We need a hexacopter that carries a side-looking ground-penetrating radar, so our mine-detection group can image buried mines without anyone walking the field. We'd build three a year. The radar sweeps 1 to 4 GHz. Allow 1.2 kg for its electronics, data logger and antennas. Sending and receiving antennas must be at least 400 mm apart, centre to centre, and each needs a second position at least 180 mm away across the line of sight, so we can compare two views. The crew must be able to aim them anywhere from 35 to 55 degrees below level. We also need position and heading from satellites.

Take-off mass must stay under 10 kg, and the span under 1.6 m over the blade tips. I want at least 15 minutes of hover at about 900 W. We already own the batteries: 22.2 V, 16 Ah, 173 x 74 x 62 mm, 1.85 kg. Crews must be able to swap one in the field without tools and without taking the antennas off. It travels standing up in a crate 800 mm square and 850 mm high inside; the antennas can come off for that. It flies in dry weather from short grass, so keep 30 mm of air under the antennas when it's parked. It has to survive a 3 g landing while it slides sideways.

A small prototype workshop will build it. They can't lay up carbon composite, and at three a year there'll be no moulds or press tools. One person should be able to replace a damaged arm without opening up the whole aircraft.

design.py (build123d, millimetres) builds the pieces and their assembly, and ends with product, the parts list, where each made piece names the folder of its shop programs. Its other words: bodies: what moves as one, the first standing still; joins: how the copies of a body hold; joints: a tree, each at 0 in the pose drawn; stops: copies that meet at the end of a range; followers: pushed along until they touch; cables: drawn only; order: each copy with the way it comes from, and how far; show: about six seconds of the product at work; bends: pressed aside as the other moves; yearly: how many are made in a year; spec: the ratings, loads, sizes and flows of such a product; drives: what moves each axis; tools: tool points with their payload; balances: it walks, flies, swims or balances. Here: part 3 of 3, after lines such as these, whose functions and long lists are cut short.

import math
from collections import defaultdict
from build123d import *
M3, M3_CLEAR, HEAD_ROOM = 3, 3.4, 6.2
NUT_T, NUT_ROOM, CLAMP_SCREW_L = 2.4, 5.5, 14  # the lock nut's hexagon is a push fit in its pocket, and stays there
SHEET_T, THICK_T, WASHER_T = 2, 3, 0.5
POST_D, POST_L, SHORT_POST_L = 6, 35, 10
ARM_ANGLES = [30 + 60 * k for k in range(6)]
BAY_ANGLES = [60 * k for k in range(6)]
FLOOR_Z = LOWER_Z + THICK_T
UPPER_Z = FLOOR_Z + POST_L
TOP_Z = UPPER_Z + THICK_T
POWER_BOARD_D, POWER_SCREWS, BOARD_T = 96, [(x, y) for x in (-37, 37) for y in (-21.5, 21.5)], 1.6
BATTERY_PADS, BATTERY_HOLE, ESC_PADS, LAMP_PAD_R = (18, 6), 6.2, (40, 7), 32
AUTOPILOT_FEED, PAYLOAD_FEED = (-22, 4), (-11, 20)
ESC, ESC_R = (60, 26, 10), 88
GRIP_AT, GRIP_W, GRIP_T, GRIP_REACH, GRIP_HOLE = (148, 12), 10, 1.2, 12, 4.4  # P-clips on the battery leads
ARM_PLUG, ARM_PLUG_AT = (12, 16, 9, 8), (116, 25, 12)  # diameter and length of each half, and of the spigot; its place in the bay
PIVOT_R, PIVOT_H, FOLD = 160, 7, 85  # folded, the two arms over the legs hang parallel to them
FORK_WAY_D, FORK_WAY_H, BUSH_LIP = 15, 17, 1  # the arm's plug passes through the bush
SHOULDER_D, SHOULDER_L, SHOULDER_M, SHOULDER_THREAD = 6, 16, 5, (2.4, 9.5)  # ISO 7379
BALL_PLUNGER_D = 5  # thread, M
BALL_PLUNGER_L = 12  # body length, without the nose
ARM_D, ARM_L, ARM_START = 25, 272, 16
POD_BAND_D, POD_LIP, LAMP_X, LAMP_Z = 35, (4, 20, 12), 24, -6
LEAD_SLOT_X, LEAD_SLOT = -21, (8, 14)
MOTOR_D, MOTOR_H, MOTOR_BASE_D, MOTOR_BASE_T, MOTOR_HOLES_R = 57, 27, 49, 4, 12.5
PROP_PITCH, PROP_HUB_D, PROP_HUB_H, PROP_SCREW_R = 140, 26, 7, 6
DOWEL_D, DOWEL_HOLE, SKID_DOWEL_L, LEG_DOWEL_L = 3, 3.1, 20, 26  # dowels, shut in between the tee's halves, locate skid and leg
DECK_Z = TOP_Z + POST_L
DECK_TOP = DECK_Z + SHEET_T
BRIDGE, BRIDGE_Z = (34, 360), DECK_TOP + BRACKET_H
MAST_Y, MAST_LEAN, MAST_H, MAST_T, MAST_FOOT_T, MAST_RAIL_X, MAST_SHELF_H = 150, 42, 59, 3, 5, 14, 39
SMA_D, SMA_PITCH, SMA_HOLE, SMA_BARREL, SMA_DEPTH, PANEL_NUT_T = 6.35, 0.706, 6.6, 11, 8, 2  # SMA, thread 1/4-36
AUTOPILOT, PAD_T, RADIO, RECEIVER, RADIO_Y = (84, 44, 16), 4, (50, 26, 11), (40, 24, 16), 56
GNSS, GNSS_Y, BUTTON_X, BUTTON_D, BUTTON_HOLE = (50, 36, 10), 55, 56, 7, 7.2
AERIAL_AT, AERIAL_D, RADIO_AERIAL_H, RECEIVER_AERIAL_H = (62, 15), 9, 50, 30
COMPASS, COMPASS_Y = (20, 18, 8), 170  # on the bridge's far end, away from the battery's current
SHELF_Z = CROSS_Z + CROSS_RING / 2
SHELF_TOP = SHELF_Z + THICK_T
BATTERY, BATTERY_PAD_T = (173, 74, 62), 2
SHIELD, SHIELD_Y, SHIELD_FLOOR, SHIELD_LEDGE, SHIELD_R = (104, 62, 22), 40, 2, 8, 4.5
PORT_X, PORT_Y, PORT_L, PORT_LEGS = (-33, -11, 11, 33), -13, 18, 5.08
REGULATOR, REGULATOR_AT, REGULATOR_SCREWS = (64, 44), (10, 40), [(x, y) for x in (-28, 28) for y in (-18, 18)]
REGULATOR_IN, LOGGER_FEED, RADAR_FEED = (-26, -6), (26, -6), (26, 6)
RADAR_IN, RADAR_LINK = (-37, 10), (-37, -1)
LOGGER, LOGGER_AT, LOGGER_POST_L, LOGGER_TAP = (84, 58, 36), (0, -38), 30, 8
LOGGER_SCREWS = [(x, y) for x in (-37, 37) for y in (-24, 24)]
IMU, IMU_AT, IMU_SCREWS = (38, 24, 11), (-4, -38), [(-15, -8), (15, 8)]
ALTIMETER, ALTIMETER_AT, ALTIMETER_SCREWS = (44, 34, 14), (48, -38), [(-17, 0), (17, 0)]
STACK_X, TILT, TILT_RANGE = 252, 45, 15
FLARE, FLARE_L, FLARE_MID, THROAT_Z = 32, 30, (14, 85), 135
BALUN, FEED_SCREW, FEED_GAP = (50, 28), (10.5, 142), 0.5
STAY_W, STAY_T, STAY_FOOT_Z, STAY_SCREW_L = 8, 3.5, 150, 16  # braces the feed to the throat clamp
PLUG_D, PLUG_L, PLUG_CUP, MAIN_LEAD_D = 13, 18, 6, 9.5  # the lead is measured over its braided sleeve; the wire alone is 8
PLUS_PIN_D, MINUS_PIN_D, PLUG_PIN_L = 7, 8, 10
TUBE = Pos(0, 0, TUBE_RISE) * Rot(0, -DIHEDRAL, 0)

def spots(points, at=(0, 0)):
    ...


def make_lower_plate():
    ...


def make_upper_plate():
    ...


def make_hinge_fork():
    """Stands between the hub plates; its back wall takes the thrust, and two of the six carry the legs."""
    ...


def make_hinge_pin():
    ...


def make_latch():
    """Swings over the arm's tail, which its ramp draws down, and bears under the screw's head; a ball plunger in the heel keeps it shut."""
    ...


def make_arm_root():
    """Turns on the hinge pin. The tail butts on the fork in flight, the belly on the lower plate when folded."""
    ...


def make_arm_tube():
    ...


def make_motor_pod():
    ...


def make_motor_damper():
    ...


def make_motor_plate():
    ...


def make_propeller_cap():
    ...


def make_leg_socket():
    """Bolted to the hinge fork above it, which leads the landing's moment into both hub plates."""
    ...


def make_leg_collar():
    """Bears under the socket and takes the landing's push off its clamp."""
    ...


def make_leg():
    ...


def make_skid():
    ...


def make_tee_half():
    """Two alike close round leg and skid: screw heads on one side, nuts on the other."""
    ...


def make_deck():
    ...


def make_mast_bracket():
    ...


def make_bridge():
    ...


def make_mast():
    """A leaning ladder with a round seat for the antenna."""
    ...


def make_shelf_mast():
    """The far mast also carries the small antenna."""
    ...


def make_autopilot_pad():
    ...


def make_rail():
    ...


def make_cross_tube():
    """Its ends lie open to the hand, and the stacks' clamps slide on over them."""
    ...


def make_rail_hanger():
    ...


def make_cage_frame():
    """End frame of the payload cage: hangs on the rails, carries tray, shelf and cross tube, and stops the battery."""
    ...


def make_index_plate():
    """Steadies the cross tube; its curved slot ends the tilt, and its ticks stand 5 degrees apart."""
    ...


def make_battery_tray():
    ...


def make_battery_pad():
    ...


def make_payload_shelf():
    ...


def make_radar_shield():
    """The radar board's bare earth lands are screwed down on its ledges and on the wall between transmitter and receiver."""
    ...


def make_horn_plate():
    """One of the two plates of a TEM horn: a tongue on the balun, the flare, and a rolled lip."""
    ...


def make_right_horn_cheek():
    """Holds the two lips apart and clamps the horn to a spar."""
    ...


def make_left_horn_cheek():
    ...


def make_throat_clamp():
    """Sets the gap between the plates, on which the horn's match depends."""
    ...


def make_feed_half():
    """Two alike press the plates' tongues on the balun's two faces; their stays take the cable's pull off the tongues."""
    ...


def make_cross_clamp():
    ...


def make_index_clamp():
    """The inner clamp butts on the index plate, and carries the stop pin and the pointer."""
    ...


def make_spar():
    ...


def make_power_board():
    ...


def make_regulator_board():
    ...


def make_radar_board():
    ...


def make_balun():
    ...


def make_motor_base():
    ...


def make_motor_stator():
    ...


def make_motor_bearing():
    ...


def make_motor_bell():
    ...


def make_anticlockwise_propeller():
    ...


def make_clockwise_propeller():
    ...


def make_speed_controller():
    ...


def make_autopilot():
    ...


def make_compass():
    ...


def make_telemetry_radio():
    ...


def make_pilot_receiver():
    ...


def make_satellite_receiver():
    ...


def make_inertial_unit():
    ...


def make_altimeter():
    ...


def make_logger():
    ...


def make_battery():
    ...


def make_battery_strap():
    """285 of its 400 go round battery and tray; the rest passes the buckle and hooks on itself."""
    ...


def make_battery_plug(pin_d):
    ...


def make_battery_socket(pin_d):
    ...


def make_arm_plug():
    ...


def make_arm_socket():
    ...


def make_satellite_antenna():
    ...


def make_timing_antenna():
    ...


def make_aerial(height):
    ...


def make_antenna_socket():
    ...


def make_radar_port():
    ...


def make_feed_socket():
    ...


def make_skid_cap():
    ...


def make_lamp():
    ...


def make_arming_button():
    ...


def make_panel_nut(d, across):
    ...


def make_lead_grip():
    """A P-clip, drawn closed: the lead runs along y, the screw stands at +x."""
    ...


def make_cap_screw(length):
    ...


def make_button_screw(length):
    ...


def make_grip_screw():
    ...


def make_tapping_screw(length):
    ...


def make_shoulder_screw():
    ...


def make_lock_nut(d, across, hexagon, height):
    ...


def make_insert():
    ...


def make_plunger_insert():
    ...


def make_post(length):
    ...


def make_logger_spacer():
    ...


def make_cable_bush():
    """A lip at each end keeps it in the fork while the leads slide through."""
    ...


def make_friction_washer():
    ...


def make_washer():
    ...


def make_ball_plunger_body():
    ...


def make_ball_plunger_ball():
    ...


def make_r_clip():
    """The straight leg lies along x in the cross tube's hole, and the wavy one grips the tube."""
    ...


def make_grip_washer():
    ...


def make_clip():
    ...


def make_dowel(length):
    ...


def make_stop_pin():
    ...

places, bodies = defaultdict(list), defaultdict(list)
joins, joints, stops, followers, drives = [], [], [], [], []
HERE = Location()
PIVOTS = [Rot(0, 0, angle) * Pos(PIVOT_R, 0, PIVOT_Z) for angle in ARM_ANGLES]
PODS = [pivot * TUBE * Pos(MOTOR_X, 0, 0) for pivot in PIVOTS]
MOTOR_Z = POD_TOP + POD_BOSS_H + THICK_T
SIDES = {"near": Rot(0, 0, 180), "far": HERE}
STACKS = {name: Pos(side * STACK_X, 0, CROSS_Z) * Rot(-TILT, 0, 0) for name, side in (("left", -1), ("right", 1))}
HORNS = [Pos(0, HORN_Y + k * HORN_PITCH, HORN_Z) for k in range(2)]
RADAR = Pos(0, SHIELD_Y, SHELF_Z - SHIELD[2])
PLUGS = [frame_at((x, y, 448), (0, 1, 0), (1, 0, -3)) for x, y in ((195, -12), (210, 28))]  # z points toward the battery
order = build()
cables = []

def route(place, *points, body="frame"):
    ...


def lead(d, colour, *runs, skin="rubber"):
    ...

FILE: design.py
def wire_arm(k):
    bay, pivot, body = Rot(0, 0, BAY_ANGLES[k]) * Pos(0, 0, FLOOR_Z), PIVOTS[k], f"arm {k + 1}"
    board_top, esc_end = SHORT_POST_L + BOARD_T, ESC_R + ESC[0] / 2
    plug_x, plug_y, plug_z = ARM_PLUG_AT
    cup, way_z = ARM_PLUG[1] - PLUG_CUP, FORK_WAY_H - PIVOT_H

    def through_the_bay(y, z, *stations):
        """A station: x, y, height and heading of the bundle's middle."""
        return [stop for *at, turn in stations for stop in route(bay * Pos(*at) * Rot(0, 0, turn), (0, y, z))]

    def into_socket(y, z):
        return through_the_bay(y, z, (plug_x + ARM_PLUG[1], plug_y, plug_z, 180), (plug_x + cup, plug_y, plug_z, 180))

    def down_the_arm(y, z):
        loop = through_the_bay(y, z, *[(x, plug_y, plug_z, 180) for x in (plug_x - cup, 96, 84)], (75.5, 29, 13, 140), (73, 36, 14, 90), (76, 43.5, 15, 45))
        return loop + route(pivot, *[(x, y, way_z + z) for x in (-58, -42, -22)]) + route(pivot * TUBE, (8, y, z), (30, y, z), (ARM_L, y, z), body=body)

    for colour, y in (("red", -ESC_PADS[1]), ("black", ESC_PADS[1])):
        lead(3.2, colour, route(bay, (ESC_PADS[0], y, board_top), (43, y, 18), (53, y, 21), (63, y, 18), (66, y, ESC[2])))
    for colour, y, z in (("red", -2.4, 0), ("yellow", 0, 2.4), ("black", 2.4, 0)):
        lead(2.6, colour, route(bay, (esc_end, 2 * y, 5)), through_the_bay(y, z, (131, 0, 7, 0), (140.5, 3.5, 9, 45), (144.5, 12.5, 11, 90), (141, 21.5, 12, 135)), into_socket(y, z))
        lead(2.6, colour, down_the_arm(y, z),
             route(PODS[k], (-33, y, z), (LEAD_SLOT_X - 3, 1.4 * y, 6), (LEAD_SLOT_X, 1.6 * y, 15), (LEAD_SLOT_X, 1.6 * y, MOTOR_Z + 6), body=body))
    lead(1.6, "grey", route(Rot(0, 0, 30) * bay, (LAMP_PAD_R, 0, board_top), (34, 0, 18)),
         route(bay, (39, 18, 21), (52, 17, 14), (70, 16, 4), (120, 15, 3), (134, 14, 4), (139, 19, 6), (137, 24, 8.5)), into_socket(0, -2.6))
    lead(1.6, "grey", down_the_arm(0, -2.6), route(PODS[k], (-30, 0, -3), (0, 0, 0), (LAMP_X - 7, 0, 6), (LAMP_X - 1.5, 0, 4), (LAMP_X, 0, LAMP_Z + 5), body=body))
    turn, way = Rot(0, 0, 180 * (k > 2)) * Pos(0, 0, TOP_Z), [[(58, 22, 14), (40, 32, 12), (28, 29, 9), (26, 20, 9)], [(24, 36, 14), (15, 29, 10), (13, 20, 9)], [(-24, 36, 14), (-15, 29, 10), (-13, 20, 9)]][k % 3]
    lead(1.8, "orange", route(bay, (76, 9.6, ESC[2]), (76, 9.6, 28), (75, 9.6, 37), (70, 10, 45)), route(turn, *way))


def wire_horns(name, side):
    for x, horn, way in zip((PORT_X[2], PORT_X[3]), HORNS, [[(35, 30, 218), (85, 45, 232), (135, 85, 295), (185, 105, 385)], [(60, 40, 240), (125, 100, 218), (180, 190, 245)]]):
        lead(2.2, "grey", route(RADAR, (side * x, PORT_Y, SHIELD_LEDGE - PORT_L), (side * x, PORT_Y, -24)), route(HERE, *[(side * a, b, c) for a, b, c in way]),
             route(STACKS[name] * horn, (-side * 32, 0, 212), (-side * 12, 0, 218), (0, 0, 207), (0, 0, THROAT_Z + BALUN[0] + 11.5), body=f"{name} horns"))


def wire_hub():
    board_top, low, high, logged = FLOOR_Z + SHORT_POST_L + BOARD_T, TOP_Z + PAD_T + 5, DECK_TOP + 5, SHELF_TOP + LOGGER_POST_L + 5
    gripped, plugged = UPPER_Z - GRIP_T - MAIN_LEAD_D / 2, TOP_Z + PAD_T + AUTOPILOT[2] - 2
    for plug, colour, side in zip(PLUGS, ("black", "red"), (-1, 1)):
        x, wide, y, paired, cup = plug.position.X, plug.position.Y, side * GRIP_AT[1], side * (MAIN_LEAD_D + 0.4) / 2 - 1.5, PLUG_L - PLUG_CUP
        lead(MAIN_LEAD_D, colour, route(HERE, (BATTERY[0] / 2, y, 425), (110, y, 425), (x - 50, (wide + y) / 2, 408), (x - 20, wide, 398), (x - 2, wide, 404), (x + 6.5, wide, 419)),
             route(plug, (0, 0, PLUG_L), (0, 0, cup)), skin="fabric")
        lead(MAIN_LEAD_D, colour, route(plug, (0, 0, -cup), (0, 0, -PLUG_L), (0, 0, -PLUG_L - 14)),
             route(HERE, (x - 23, (wide + y) / 2, 496), (GRIP_AT[0] + GRIP_W / 2, y, gripped), (GRIP_AT[0] - GRIP_W / 2, y, gripped),
                   (122, (y + paired) / 2, gripped), *[(a, paired, gripped) for a in (100, 90, 48)], (29, side * 5.5, 496), (BATTERY_PADS[0], side * BATTERY_PADS[1], board_top)), skin="fabric")  # side by side, so that their fields cancel, and clear of a controller's signal lead
    lead(2.4, "red", route(HERE, (*AUTOPILOT_FEED, board_top), (-26, 3, 497), (-40, 0, 503), (-54, -2, 504), (-62, -3, 516), (-54, 14, 526), (-38, 30, 522), (-28, 29, low), (-26, 20, low)))
    down_the_mast = {"near": [(0, 190, 650), (6, 179, 635), (19, 167, 622), (22, 158, 604), (20, 150, 582), (29, 150, 563), (33, 130, 554)],
                     "far": [(3, 195, 652), (14, 200, 647), (22, 190, 640), (23, 168, 629), (23, 183, 619), (22, 188, 607), (22, 170, 596), (21, 156, 588),
                             (21, 172, 577), (22, 178, 565), (26, 160, 556), (33, 125, 553)]}
    for name, side in SIDES.items():
        lead(2, "white", route(side, (0, 20, low), (0, 30, low - 2), (0, RADIO_Y - 11, TOP_Z + 5)))
        lead(2, "red", route(side, (-16, 42, high), (-24, 40, high + 3), (-27, 28, high + 3), (-22, 15, 543), (-20, 10, plugged)))
        top = BRIDGE_Z + SHEET_T + MAST_H - MAST_T - 9
        lead(2, "black", route(side, (0, MAST_Y + MAST_LEAN, top), *down_the_mast[name], (36, 90, 553), (29, 70, high), (16, 68, high)))
        case = RADIO if name == "far" else RECEIVER
        lead(1.8, "black", route(side, (*AERIAL_AT, DECK_Z - 9), (63, 19, 529), (62, 36, 524), (48, 54, 517), (case[0] / 2, RADIO_Y, TOP_Z + 6)))
    lead(1.6, "orange", route(HERE, (0, COMPASS_Y + 7, BRIDGE_Z + 7), (0, 185, 616), (-3, 186, 607), (-14, 166, 597), (-22, 140, 572), (-30, 110, 554), (-41, 80, 549), (-42, 50, 540),
                              (-26, 30, 539), (-2, 16, 540), (14, 10, 538), (20, 10, plugged)))
    lead(1.6, "white", route(HERE, (BUTTON_X, 0, DECK_Z - 14), (BUTTON_X - 2, 0, low + 6), (49, 0, low + 2), (AUTOPILOT[0] / 2, 0, low + 1)))
    lead(2, "black", route(HERE, (0, MAST_Y, BRIDGE_Z + SHEET_T + MAST_SHELF_H - MAST_T - 9), (3, 150, 631), (20, 150, 622), (32, 140, 595), (44, 100, 565), (46, 80, 545), (42, 73, 520), (42, 70, 503),
                           (58, 48, 490), (68, 39, 470), (84, 46, 454), (110, 48, 432), (114, 44, 385), (108, 20, 345), (85, 4, 337), (40, 4, 335), (28, 0, 335), (26, -11, logged)))
    # The two leads to the payload keep out of the battery's way: one outside the near rail, one at the other end
    lead(2.4, "white", route(HERE, (26, -20, low + 1), (30, -32, low + 2), (40, -56, 519), (45, -71, 508), (56, -82, 498), (83, -98, 497), (104, -114, 494), (115, -124, 482), (122, -119, 460),
                             (131, -107, 431), (146, -104, 378), (143, -102, 350), (122, -98, 337), (80, -91, logged), (42, -85, logged), (28, -77, logged), (26, -65, logged)))
    lead(3, "red", route(HERE, (*PAYLOAD_FEED, board_top), (-15, 18, 496), (-28, 10, 499), (-36, -10, 496), (-52, -28, 492), (-63, -36, 480), (-70, -40, 464), (-90, -44, 452), (-112, -44, 430),
                           (-114, -42, 385), (-106, -26, 347), (-74, 14, 335), (-27, 32, 332), (*spots([REGULATOR_IN], REGULATOR_AT)[0], SHELF_TOP + SHORT_POST_L + BOARD_T)))


def wire_payload():
    shelf, board = Pos(0, 0, SHELF_TOP), SHORT_POST_L + BOARD_T
    radar, socket = SHIELD_LEDGE + BOARD_T - SHIELD[2] - THICK_T, LOGGER_POST_L + 5
    logger_feed, radar_feed = spots([LOGGER_FEED, RADAR_FEED], REGULATOR_AT)
    radar_in, radar_link = spots([RADAR_IN, RADAR_LINK], (0, SHIELD_Y))
    lead(2.4, "red", route(shelf, (*logger_feed, board), (35, 31, 24), (24, 14, 33), (14, 0, socket), (13, -11, socket)))
    lead(2, "red", route(shelf, (*radar_feed, board), (30, 47, 26), (0, 48, 32), (-30, 48, 24), (-37, 44, 4), (-37, 45, -4), (*radar_in, radar)))
    lead(2.4, "blue", route(shelf, (-26, -11, socket), (-28, 2, socket), (-37, 24, 28), (-38, 36, 10), (-38, 38, -4), (*radar_link, radar)))
    lead(1.8, "grey", route(shelf, (-4, -28, 5), (-4, -14, 6), (-3, 0, 16), (-1, 2, 28), (0, -4, socket - 1), (0, -11, socket)))
    lead(1.8, "grey", route(shelf, (48, -23, -8), (50, -15, -8), (59, -11, -9), (66, -10, -1), (66, -12, 14), (56, -22, 32), (LOGGER[0] / 2, -26, socket)))


for k in range(6):
    wire_arm(k)
wire_horns("left", -1)
wire_horns("right", 1)
wire_hub()
wire_payload()


def copies(piece, shape):
    return [place * shape for place in places[piece]]


if __name__ == "__main__":
    assembly = Compound(children=[
        *copies("Lower plate", make_lower_plate()),  # Lower plate
        *copies("Upper plate", make_upper_plate()),  # Upper plate
        *copies("Hinge fork", make_hinge_fork()),  # Hinge fork
        *copies("Hinge pin", make_hinge_pin()),  # Hinge pin
        *copies("Latch", make_latch()),  # Latch

        *copies("Arm root", make_arm_root()),  # Arm root
        *copies("Arm tube", make_arm_tube()),  # Arm tube
        *copies("Motor pod", make_motor_pod()),  # Motor pod
        *copies("Motor damper", make_motor_damper()),  # Motor damper
        *copies("Motor plate", make_motor_plate()),  # Motor plate
        *copies("Propeller cap", make_propeller_cap()),  # Propeller cap
        *copies("Leg socket", make_leg_socket()),  # Leg socket
        *copies("Leg collar", make_leg_collar()),  # Leg collar
        *copies("Leg", make_leg()),  # Leg
        *copies("Skid", make_skid()),  # Skid
        *copies("Orange tee half", make_tee_half()),  # Orange tee half
        *copies("Black tee half", make_tee_half()),  # Black tee half
        *copies("Deck", make_deck()),  # Deck
        *copies("Mast bracket", make_mast_bracket()),  # Mast bracket
        *copies("Bridge", make_bridge()),  # Bridge
        *copies("Mast", make_mast()),  # Mast
        *copies("Shelf mast", make_shelf_mast()),  # Shelf mast
        *copies("Autopilot pad", make_autopilot_pad()),  # Autopilot pad
        *copies("Rail", make_rail()),  # Rail
        *copies("Cross tube", make_cross_tube()),  # Cross tube
        *copies("Rail hanger", make_rail_hanger()),  # Rail hanger
        *copies("Cage frame", make_cage_frame()),  # Cage frame
        *copies("Index plate", make_index_plate()),  # Index plate
        *copies("Battery tray", make_battery_tray()),  # Battery tray
        *copies("Battery pad", make_battery_pad()),  # Battery pad
        *copies("Payload shelf", make_payload_shelf()),  # Payload shelf
        *copies("Radar shield", make_radar_shield()),  # Radar shield
        *copies("Horn plate", make_horn_plate()),  # Horn plate
        *copies("Right horn cheek", make_right_horn_cheek()),  # Right horn cheek
        *copies("Left horn cheek", make_left_horn_cheek()),  # Left horn cheek
        *copies("Throat clamp", make_throat_clamp()),  # Throat clamp
        *copies("Feed half", make_feed_half()),  # Feed half
        *copies("Cross clamp", make_cross_clamp()),  # Cross clamp
        *copies("Index clamp", make_index_clamp()),  # Index clamp
        *copies("Spar", make_spar()),  # Spar
        *copies("White spar", make_spar()),  # White spar
        *copies("Power board", make_power_board()),  # Power board
        *copies("Regulator board", make_regulator_board()),  # Regulator board
        *copies("Radar board", make_radar_board()),  # Radar board
        *copies("Balun", make_balun()),  # Balun
        *copies("Motor base", make_motor_base()),  # Motor base
        *copies("Motor stator", make_motor_stator()),  # Motor stator
        *copies("Motor bearing", make_motor_bearing()),  # Motor bearing
        *copies("Motor bell", make_motor_bell()),  # Motor bell
        *copies("Anticlockwise propeller", make_anticlockwise_propeller()),  # Anticlockwise propeller
        *copies("Clockwise propeller", make_clockwise_propeller()),  # Clockwise propeller
        *copies("Speed controller", make_speed_controller()),  # Speed controller
        *copies("Autopilot", make_autopilot()),  # Autopilot
        *copies("Compass", make_compass()),  # Compass
        *copies("Telemetry radio", make_telemetry_radio()),  # Telemetry radio
        *copies("Pilot receiver", make_pilot_receiver()),  # Pilot receiver
        *copies("Satellite receiver", make_satellite_receiver()),  # Satellite receiver
        *copies("Inertial unit", make_inertial_unit()),  # Inertial unit
        *copies("Altimeter", make_altimeter()),  # Altimeter
        *copies("Logger", make_logger()),  # Logger
        *copies("Battery", make_battery()),  # Battery
        *copies("Battery strap", make_battery_strap()),  # Battery strap
        *copies("Red battery plug", make_battery_plug(PLUS_PIN_D)),  # Red battery plug
        *copies("Red battery socket", make_battery_socket(PLUS_PIN_D)),  # Red battery socket
        *copies("Blue battery plug", make_battery_plug(MINUS_PIN_D)),  # Blue battery plug
        *copies("Blue battery socket", make_battery_socket(MINUS_PIN_D)),  # Blue battery socket
        *copies("Arm plug", make_arm_plug()),  # Arm plug
        *copies("Arm socket", make_arm_socket()),  # Arm socket
        *copies("Telemetry aerial", make_aerial(RADIO_AERIAL_H)),  # Telemetry aerial
        *copies("Receiver aerial", make_aerial(RECEIVER_AERIAL_H)),  # Receiver aerial
        *copies("Satellite antenna", make_satellite_antenna()),  # Satellite antenna
        *copies("Timing antenna", make_timing_antenna()),  # Timing antenna
        *copies("Antenna socket", make_antenna_socket()),  # Antenna socket
        *copies("Radar port", make_radar_port()),  # Radar port
        *copies("Feed socket", make_feed_socket()),  # Feed socket
        *copies("Red skid cap", make_skid_cap()),  # Red skid cap
        *copies("Black skid cap", make_skid_cap()),  # Black skid cap
        *copies("Red lamp", make_lamp()),  # Red lamp
        *copies("Green lamp", make_lamp()),  # Green lamp
        *copies("Arming button", make_arming_button()),  # Arming button
        *copies("Button nut", make_panel_nut(BUTTON_D, 10)),  # Button nut
        *copies("Socket nut", make_panel_nut(SMA_D, 8)),  # Socket nut
        *copies("Lead grip", make_lead_grip()),  # Lead grip
        *copies("Grip screw", make_grip_screw()),  # Grip screw
        *copies("Grip washer", make_grip_washer()),  # Grip washer
        *copies("Grip nut", make_lock_nut(4, 7, 2.9, 5)),  # Grip nut
        *copies("Clamp screw", make_cap_screw(CLAMP_SCREW_L)),  # Clamp screw
        *copies("Propeller screw", make_cap_screw(14)),  # Propeller screw
        *copies("Logger screw", make_cap_screw(40)),  # Logger screw
        *copies("Socket screw", make_cap_screw(20)),  # Socket screw
        *copies("Washer", make_washer()),  # Washer
        *copies("Button screw M3x6", make_button_screw(6)),  # Button screw M3x6
        *copies("Button screw M3x8", make_button_screw(8)),  # Button screw M3x8
        *copies("Button screw M3x12", make_button_screw(12)),  # Button screw M3x12
        *copies("Tapping screw", make_tapping_screw(9.5)),  # Tapping screw
        *copies("Stay screw", make_tapping_screw(STAY_SCREW_L)),  # Stay screw
        *copies("Shoulder screw", make_shoulder_screw()),  # Shoulder screw
        *copies("Lock nut", make_lock_nut(M3, 5.5, NUT_T, 4)),  # Lock nut
        *copies("Insert", make_insert()),  # Insert
        *copies("Plunger insert", make_plunger_insert()),  # Plunger insert
        *copies("Post", make_post(POST_L)),  # Post
        *copies("Short post", make_post(SHORT_POST_L)),  # Short post
        *copies("Logger spacer", make_logger_spacer()),  # Logger spacer
        *copies("Cable bush", make_cable_bush()),  # Cable bush
        *copies("Friction washer", make_friction_washer()),  # Friction washer
        *copies("Ball plunger body", make_ball_plunger_body()),  # Ball plunger body
        *copies("Ball plunger ball", make_ball_plunger_ball()),  # Ball plunger ball
        *copies("R-clip", make_r_clip()),  # R-clip
        *copies("E-clip", make_clip()),  # E-clip
        *copies("Skid dowel", make_dowel(SKID_DOWEL_L)),  # Skid dowel
        *copies("Leg dowel", make_dowel(LEG_DOWEL_L)),  # Leg dowel
        *copies("Stop pin", make_stop_pin()),  # Stop pin
    ])


def made(folder, material, finish, **words):
    return {"folder": folder, "material": material, "finish": finish, **words}


def bought(name, material, finish, grams, **words):
    return {"bought": name, "material": material, "finish": finish, "grams": grams, **words}


def thread(d, pitch, start, end, male=False):
    return {"male": male, "d": d, "pitch": pitch, "from": list(start), "to": list(end)}


def tapped(points, start, end):
    return [thread(M3, 0.5, (x, y, start), (x, y, end)) for x, y in points]


def cross_of(radius):
    return [(radius, 0), (-radius, 0), (0, radius), (0, -radius)]


def spin(angle):
    return {f"rotor {k + 1}": angle for k in range(len(ARM_ANGLES))}


def aim(angle):
    return {"left tilt.turn": -angle, "right tilt.turn": angle}


LAMINATE = "phenolic laminate"
TUBING = "aluminium 6061-T6"
CARBON, BLACK, WHITE, RED, ANODISED = "#1b1b1d plastic", "#202022 plastic", "#ecebe4 plastic", "#c8201c plastic", "black anodised"
MOTOR = "brushless outrunner motor 5008, 340 KV, 22.2 V, 30 A, shaft 4"
SKID_CAP, PLUNGER = "rubber end cap for 14 tube, 24 x 32", "ball plunger M5 x 12, slot, steel, 6 to 12 N"
PLUS_PLUG, MINUS_PLUG = "anti-spark bullet plug and socket 7 mm, 150 A, in line", "bullet plug and socket 8 mm, 170 A, in line"
MOTOR_PLUG = "keyed round motor plug and socket, 3 poles of 30 A and 2 of 1 A, in line"
SMA_FOOT = [thread(SMA_D, SMA_PITCH, (0, 0, 0), (0, 0, SMA_DEPTH))]

product = {
    "name": "Hexacopter with ground-penetrating radar",
    "yearly": 3,
    "pieces": {
        "Lower plate": made("lower_plate", LAMINATE, CARBON),
        "Upper plate": made("upper_plate", LAMINATE, CARBON),
        "Hinge fork": made("hinge_fork", "aluminium 6061-T6", ANODISED),
        "Hinge pin": made("hinge_pin", "stainless steel 420", "stainless steel"),
        "Latch": made("latch", "PA12", RED),
        "Arm root": made("arm_root", "PA12", BLACK),
        "Arm tube": made("arm_tube", TUBING, ANODISED),
        "Motor pod": made("motor_pod", "PA12", BLACK),
        "Motor damper": made("motor_damper", "rubber EPDM", "black rubber"),
        "Motor plate": made("motor_plate", LAMINATE, CARBON),
        "Propeller cap": made("propeller_cap", "aluminium 6061-T6", ANODISED),
        "Leg socket": made("leg_socket", "PA12", BLACK),
        "Leg collar": made("leg_collar", "PA12", RED),
        "Leg": made("leg", TUBING, ANODISED),
        "Skid": made("skid", TUBING, ANODISED),
        "Orange tee half": made("tee_half", "PETG", "#f26a10 plastic"),
        "Black tee half": made("tee_half", "PETG", BLACK),
        "Deck": made("deck", LAMINATE, CARBON),
        "Mast bracket": made("mast_bracket", "PA12", BLACK),
        "Bridge": made("bridge", LAMINATE, CARBON),
        "Mast": made("mast", "PA12", BLACK),
        "Shelf mast": made("shelf_mast", "PA12", BLACK),
        "Autopilot pad": made("autopilot_pad", "foam", "black foam"),
        "Rail": made("rail", TUBING, ANODISED),
        "Cross tube": made("cross_tube", TUBING, ANODISED),
        "Rail hanger": made("rail_hanger", "PA12", BLACK),
        "Cage frame": made("cage_frame", "PA12", "#3c3d3a plastic"),
        "Index plate": made("index_plate", "PA12", BLACK),
        "Battery tray": made("battery_tray", LAMINATE, CARBON),
        "Battery pad": made("battery_pad", "foam", "grey foam"),
        "Payload shelf": made("payload_shelf", LAMINATE, CARBON),
        "Radar shield": made("radar_shield", "aluminium 6061-T6", ANODISED),
        "Horn plate": made("horn_plate", "ABS", "brass"),  # the plating lies on electroless copper
        "Right horn cheek": made("right_horn_cheek", "PA12", WHITE),
        "Left horn cheek": made("left_horn_cheek", "PA12", WHITE),
        "Throat clamp": made("throat_clamp", "PA12", "#1f63c4 plastic"),
        "Feed half": made("feed_half", "PA12", WHITE),
        "Cross clamp": made("cross_clamp", "PA12", WHITE),
        "Index clamp": made("index_clamp", "PA12", WHITE),
        "Spar": made("spar", TUBING, ANODISED),
        "White spar": made("spar", TUBING, "anodised aluminium"),
        "Power board": made("power_board", "FR4", "black"),
        "Regulator board": made("regulator_board", "FR4", "green"),
        "Radar board": made("radar_board", "FR4", "green"),
        "Balun": made("balun", "FR4", "blue"),
        "Motor base": bought(MOTOR, "aluminium 7075", "aluminium", 24, threads=tapped(cross_of(MOTOR_HOLES_R), 0, MOTOR_BASE_T)),
        "Motor stator": bought(MOTOR, "copper on silicon steel", "copper", 72),
        "Motor bearing": bought(MOTOR, "bearing steel", "steel", 1),  # 684 ZZ
        "Motor bell": bought(MOTOR, "aluminium and steel", ANODISED, 70, threads=tapped(cross_of(PROP_SCREW_R), MOTOR_H, MOTOR_H - 6)),
        "Anticlockwise propeller": bought("propeller 18 x 5.5 inch, anticlockwise", "carbon composite", CARBON, 34),
        "Clockwise propeller": bought("propeller 18 x 5.5 inch, clockwise", "carbon composite", CARBON, 34),
        "Speed controller": bought("brushless speed controller 40 A, 6S, sensorless, sleeved", "electronics", BLACK, 30),
        "Autopilot": bought("flight controller 5 V 2.5 W with inertial sensors and barometer", "electronics", "#2a2a2e plastic", 75),
        "Compass": bought("three-axis compass module 5 V 0.05 W, cased", "electronics", BLACK, 4),
        "Telemetry radio": bought("telemetry radio 868 MHz, 5 V 1 W", "electronics", BLACK, 20),
        "Pilot receiver": bought("radio control receiver 2.4 GHz, 5 V 0.3 W", "electronics", "#2f8fdc plastic", 15),
        "Satellite receiver": bought("RTK satellite receiver 5 V 0.7 W", "electronics", BLACK, 25),
        "Inertial unit": bought("inertial measurement unit 200 Hz, 5 V 0.4 W", "electronics", "aluminium", 16, threads=tapped(IMU_SCREWS, 0, 6)),
        "Altimeter": bought("radar altimeter 24 GHz, 5 V 1.5 W", "electronics", BLACK, 30, threads=tapped(ALTIMETER_SCREWS, 0, 6)),
        "Logger": bought("single-board computer with 4 MS/s digitiser and timing receiver in a finned case, 5 V 7 W", "electronics", "#8d928c paint", 150, threads=tapped(LOGGER_SCREWS, 0, LOGGER_TAP)),
        "Battery": bought("lithium polymer pack 6S 22.2 V 16 Ah 15C with balance lead", "pouch cells", "#8a8a4a plastic", 1850),
        "Battery strap": bought("hook-and-loop battery strap 20 x 400 with buckle", "fabric", "black fabric", 9),
        "Red battery plug": bought(PLUS_PLUG, "brass in nylon", RED, 6),
        "Red battery socket": bought(PLUS_PLUG, "brass in nylon", RED, 8),
        "Blue battery plug": bought(MINUS_PLUG, "brass in nylon", "#1c2c9c plastic", 7),
        "Blue battery socket": bought(MINUS_PLUG, "brass in nylon", "#1c2c9c plastic", 8),
        "Arm plug": bought(MOTOR_PLUG, "brass in nylon", BLACK, 3),
        "Arm socket": bought(MOTOR_PLUG, "brass in nylon", BLACK, 3),
        "Telemetry aerial": bought("stub aerial 868 MHz 9 x 50, SMA", "plastic", BLACK, 6, threads=SMA_FOOT),
        "Receiver aerial": bought("stub aerial 2.4 GHz 9 x 30, SMA", "plastic", BLACK, 4, threads=SMA_FOOT),
        "Satellite antenna": bought("helical satellite antenna 36 x 60, SMA", "plastic", "#3a3d48 plastic", 28, threads=SMA_FOOT),
        "Timing antenna": bought("helical satellite antenna 24 x 62, SMA", "plastic", "#2c2e36 plastic", 18, threads=SMA_FOOT),
        "Antenna socket": bought("SMA bulkhead socket for coaxial cable", "brass", "gold", 3, threads=[thread(SMA_D, SMA_PITCH, (0, 0, 0), (0, 0, SMA_BARREL), True)]),
        "Radar port": bought("SMA bulkhead socket for a board, upright", "brass", "gold", 3, threads=[thread(SMA_D, SMA_PITCH, (0, 0, SHIELD_LEDGE - SHIELD_FLOOR), (0, 0, PORT_L), True)]),
        "Feed socket": bought("SMA board socket, end launch", "brass", "gold", 2),
        "Red skid cap": bought(SKID_CAP, "rubber", "#a5141a rubber", 11),
        "Black skid cap": bought(SKID_CAP, "rubber", "black rubber", 11),
        "Red lamp": {"bought": "LED 5", "finish": "red plastic"},
        "Green lamp": {"bought": "LED 5", "finish": "green plastic"},
        "Arming button": bought("momentary panel push button M7, 1 A", "plastic and brass", RED, 3, threads=[thread(BUTTON_D, 0.75, (0, 0, 0), (0, 0, 6), True)]),
        "Button nut": bought("panel nut M7 x 0.75", "brass", "nickel", 0.5, threads=[thread(BUTTON_D, 0.75, (0, 0, 0), (0, 0, PANEL_NUT_T))]),
        "Socket nut": bought("SMA panel nut 1/4-36", "brass", "gold", 0.4, threads=[thread(SMA_D, SMA_PITCH, (0, 0, 0), (0, 0, PANEL_NUT_T))]),
        "Lead grip": bought("nylon P-clip 9.5 mm, 10 wide, M4, black", "PA6", BLACK, 0.8),
        "Grip screw": {"bought": "ISO7380 M4x12", "finish": "stainless steel"},
        "Grip washer": {"bought": "ISO7089 M4", "finish": "stainless steel"},
        "Grip nut": {"bought": "ISO10511 M4", "finish": "stainless steel"},
        "Clamp screw": {"bought": "ISO4762 M3x14", "finish": "stainless steel"},
        "Propeller screw": {"bought": "ISO4762 M3x14", "finish": "stainless steel"},
        "Logger screw": {"bought": "ISO4762 M3x40", "finish": "stainless steel"},
        "Socket screw": {"bought": "ISO4762 M3x20", "finish": "stainless steel"},
        "Washer": {"bought": "ISO7089 M3", "finish": "stainless steel"},
        "Button screw M3x6": {"bought": "ISO7380 M3x6", "finish": "stainless steel"},
        "Button screw M3x8": {"bought": "ISO7380 M3x8", "finish": "stainless steel"},
        "Button screw M3x12": {"bought": "ISO7380 M3x12", "finish": "stainless steel"},
        "Tapping screw": {"bought": "TAPPING 2.9x9.5", "finish": "stainless steel"},
        "Stay screw": {"bought": "TAPPING 2.9x16", "finish": "stainless steel"},
        "Shoulder screw": bought("shoulder screw 6 x 16, M5, ISO 7379, 12.9", "alloy steel 12.9", "blackened steel", 7.3, threads=[thread(SHOULDER_M, 0.8, *[(0, 0, -z) for z in SHOULDER_THREAD], True)]),
        "Lock nut": {"bought": "ISO10511 M3", "finish": "stainless steel"},
        "Insert": {"bought": "INSERT M3x6"},
        "Plunger insert": {"bought": "INSERT M5x8"},
        "Post": bought("aluminium round spacer M3 x 35, threaded, outside 6", "aluminium", ANODISED, 2.1, threads=tapped([(0, 0)], 0, POST_L)),
        "Short post": bought("aluminium round spacer M3 x 10, threaded, outside 6", "aluminium", "plain aluminium", 0.6, threads=tapped([(0, 0)], 0, SHORT_POST_L)),
        "Logger spacer": bought("aluminium round spacer M3 x 30, plain, outside 6", "aluminium", ANODISED, 1.7),
        "Cable bush": bought("rubber cable bush for a 15 hole, bore 12.5, 12.5 between its lips", "rubber", "black rubber", 1),
        "Friction washer": bought("rubber washer 5 x 10 x 1.5, 70 Shore A", "rubber EPDM", "black rubber", 0.1),
        "Ball plunger body": bought(PLUNGER, "mild steel", "blackened steel", 1.4, threads=[thread(BALL_PLUNGER_D, 0.8, (0, 0, -BALL_PLUNGER_L), (0, 0, 0), True)]),
        "Ball plunger ball": bought(PLUNGER, "hardened steel", "hardened steel", 0.11),
        "R-clip": bought("R-clip 2.5 mm, for 9 to 13 mm pin, DIN11024, stainless A2", "spring steel", "stainless steel", 4.1, flexible=True),
        "E-clip": {"bought": "DIN6799 4"},
        "Skid dowel": {"bought": "ISO2338 3x20", "finish": "stainless steel"},
        "Leg dowel": {"bought": "ISO2338 3x26", "finish": "stainless steel"},
        "Stop pin": bought("grooved pin 5 x 25, half length, stainless steel, ISO 8741", "stainless steel 303", "stainless steel", 3.8),
    },
    "bodies": dict(bodies),
    "joins": joins,
    "joints": joints,
    "stops": stops,
    "followers": followers,
    "bends": [[f"R-clip-{n}", "Cross tube-1"] for n in (1, 2)],  # the wavy leg springs over the tube
    "drives": drives,
    "tools": [{"on": "Payload shelf-1", "at": [0, 0, SHELF_Z], "payload_kg": 1.2}],
    "balances": True,
    "cables": cables,
    "order": order,
    "show": [
        {"move": aim(TILT_RANGE), "seconds": 0.5},
        {"move": aim(-TILT_RANGE), "seconds": 0.8},
        {"move": aim(0), "seconds": 0.5},
        {"move": spin(540), "seconds": 1},
        {"move": spin(4320), "seconds": 3.5, "steady": True},
    ],
    "spec": {"grams": 7800, "volts": 22.2, "watts": 900,
             "loads": [{"on": "Motor plate-1", "newtons": 33, "way": [0, 0, 1]},  # a rotor's full thrust
                       {"on": "Lower plate-1", "newtons": 165, "way": [0, 0, -1]},  # what a landing at 3 g adds to the weight
                       {"on": "Skid-1", "newtons": 38, "way": [0, -1, 0]},  # a skid that drags sideways in that landing
                       {"on": "Battery-1", "newtons": 55, "way": [0, 0, -1]}]},  # the battery in that landing
}
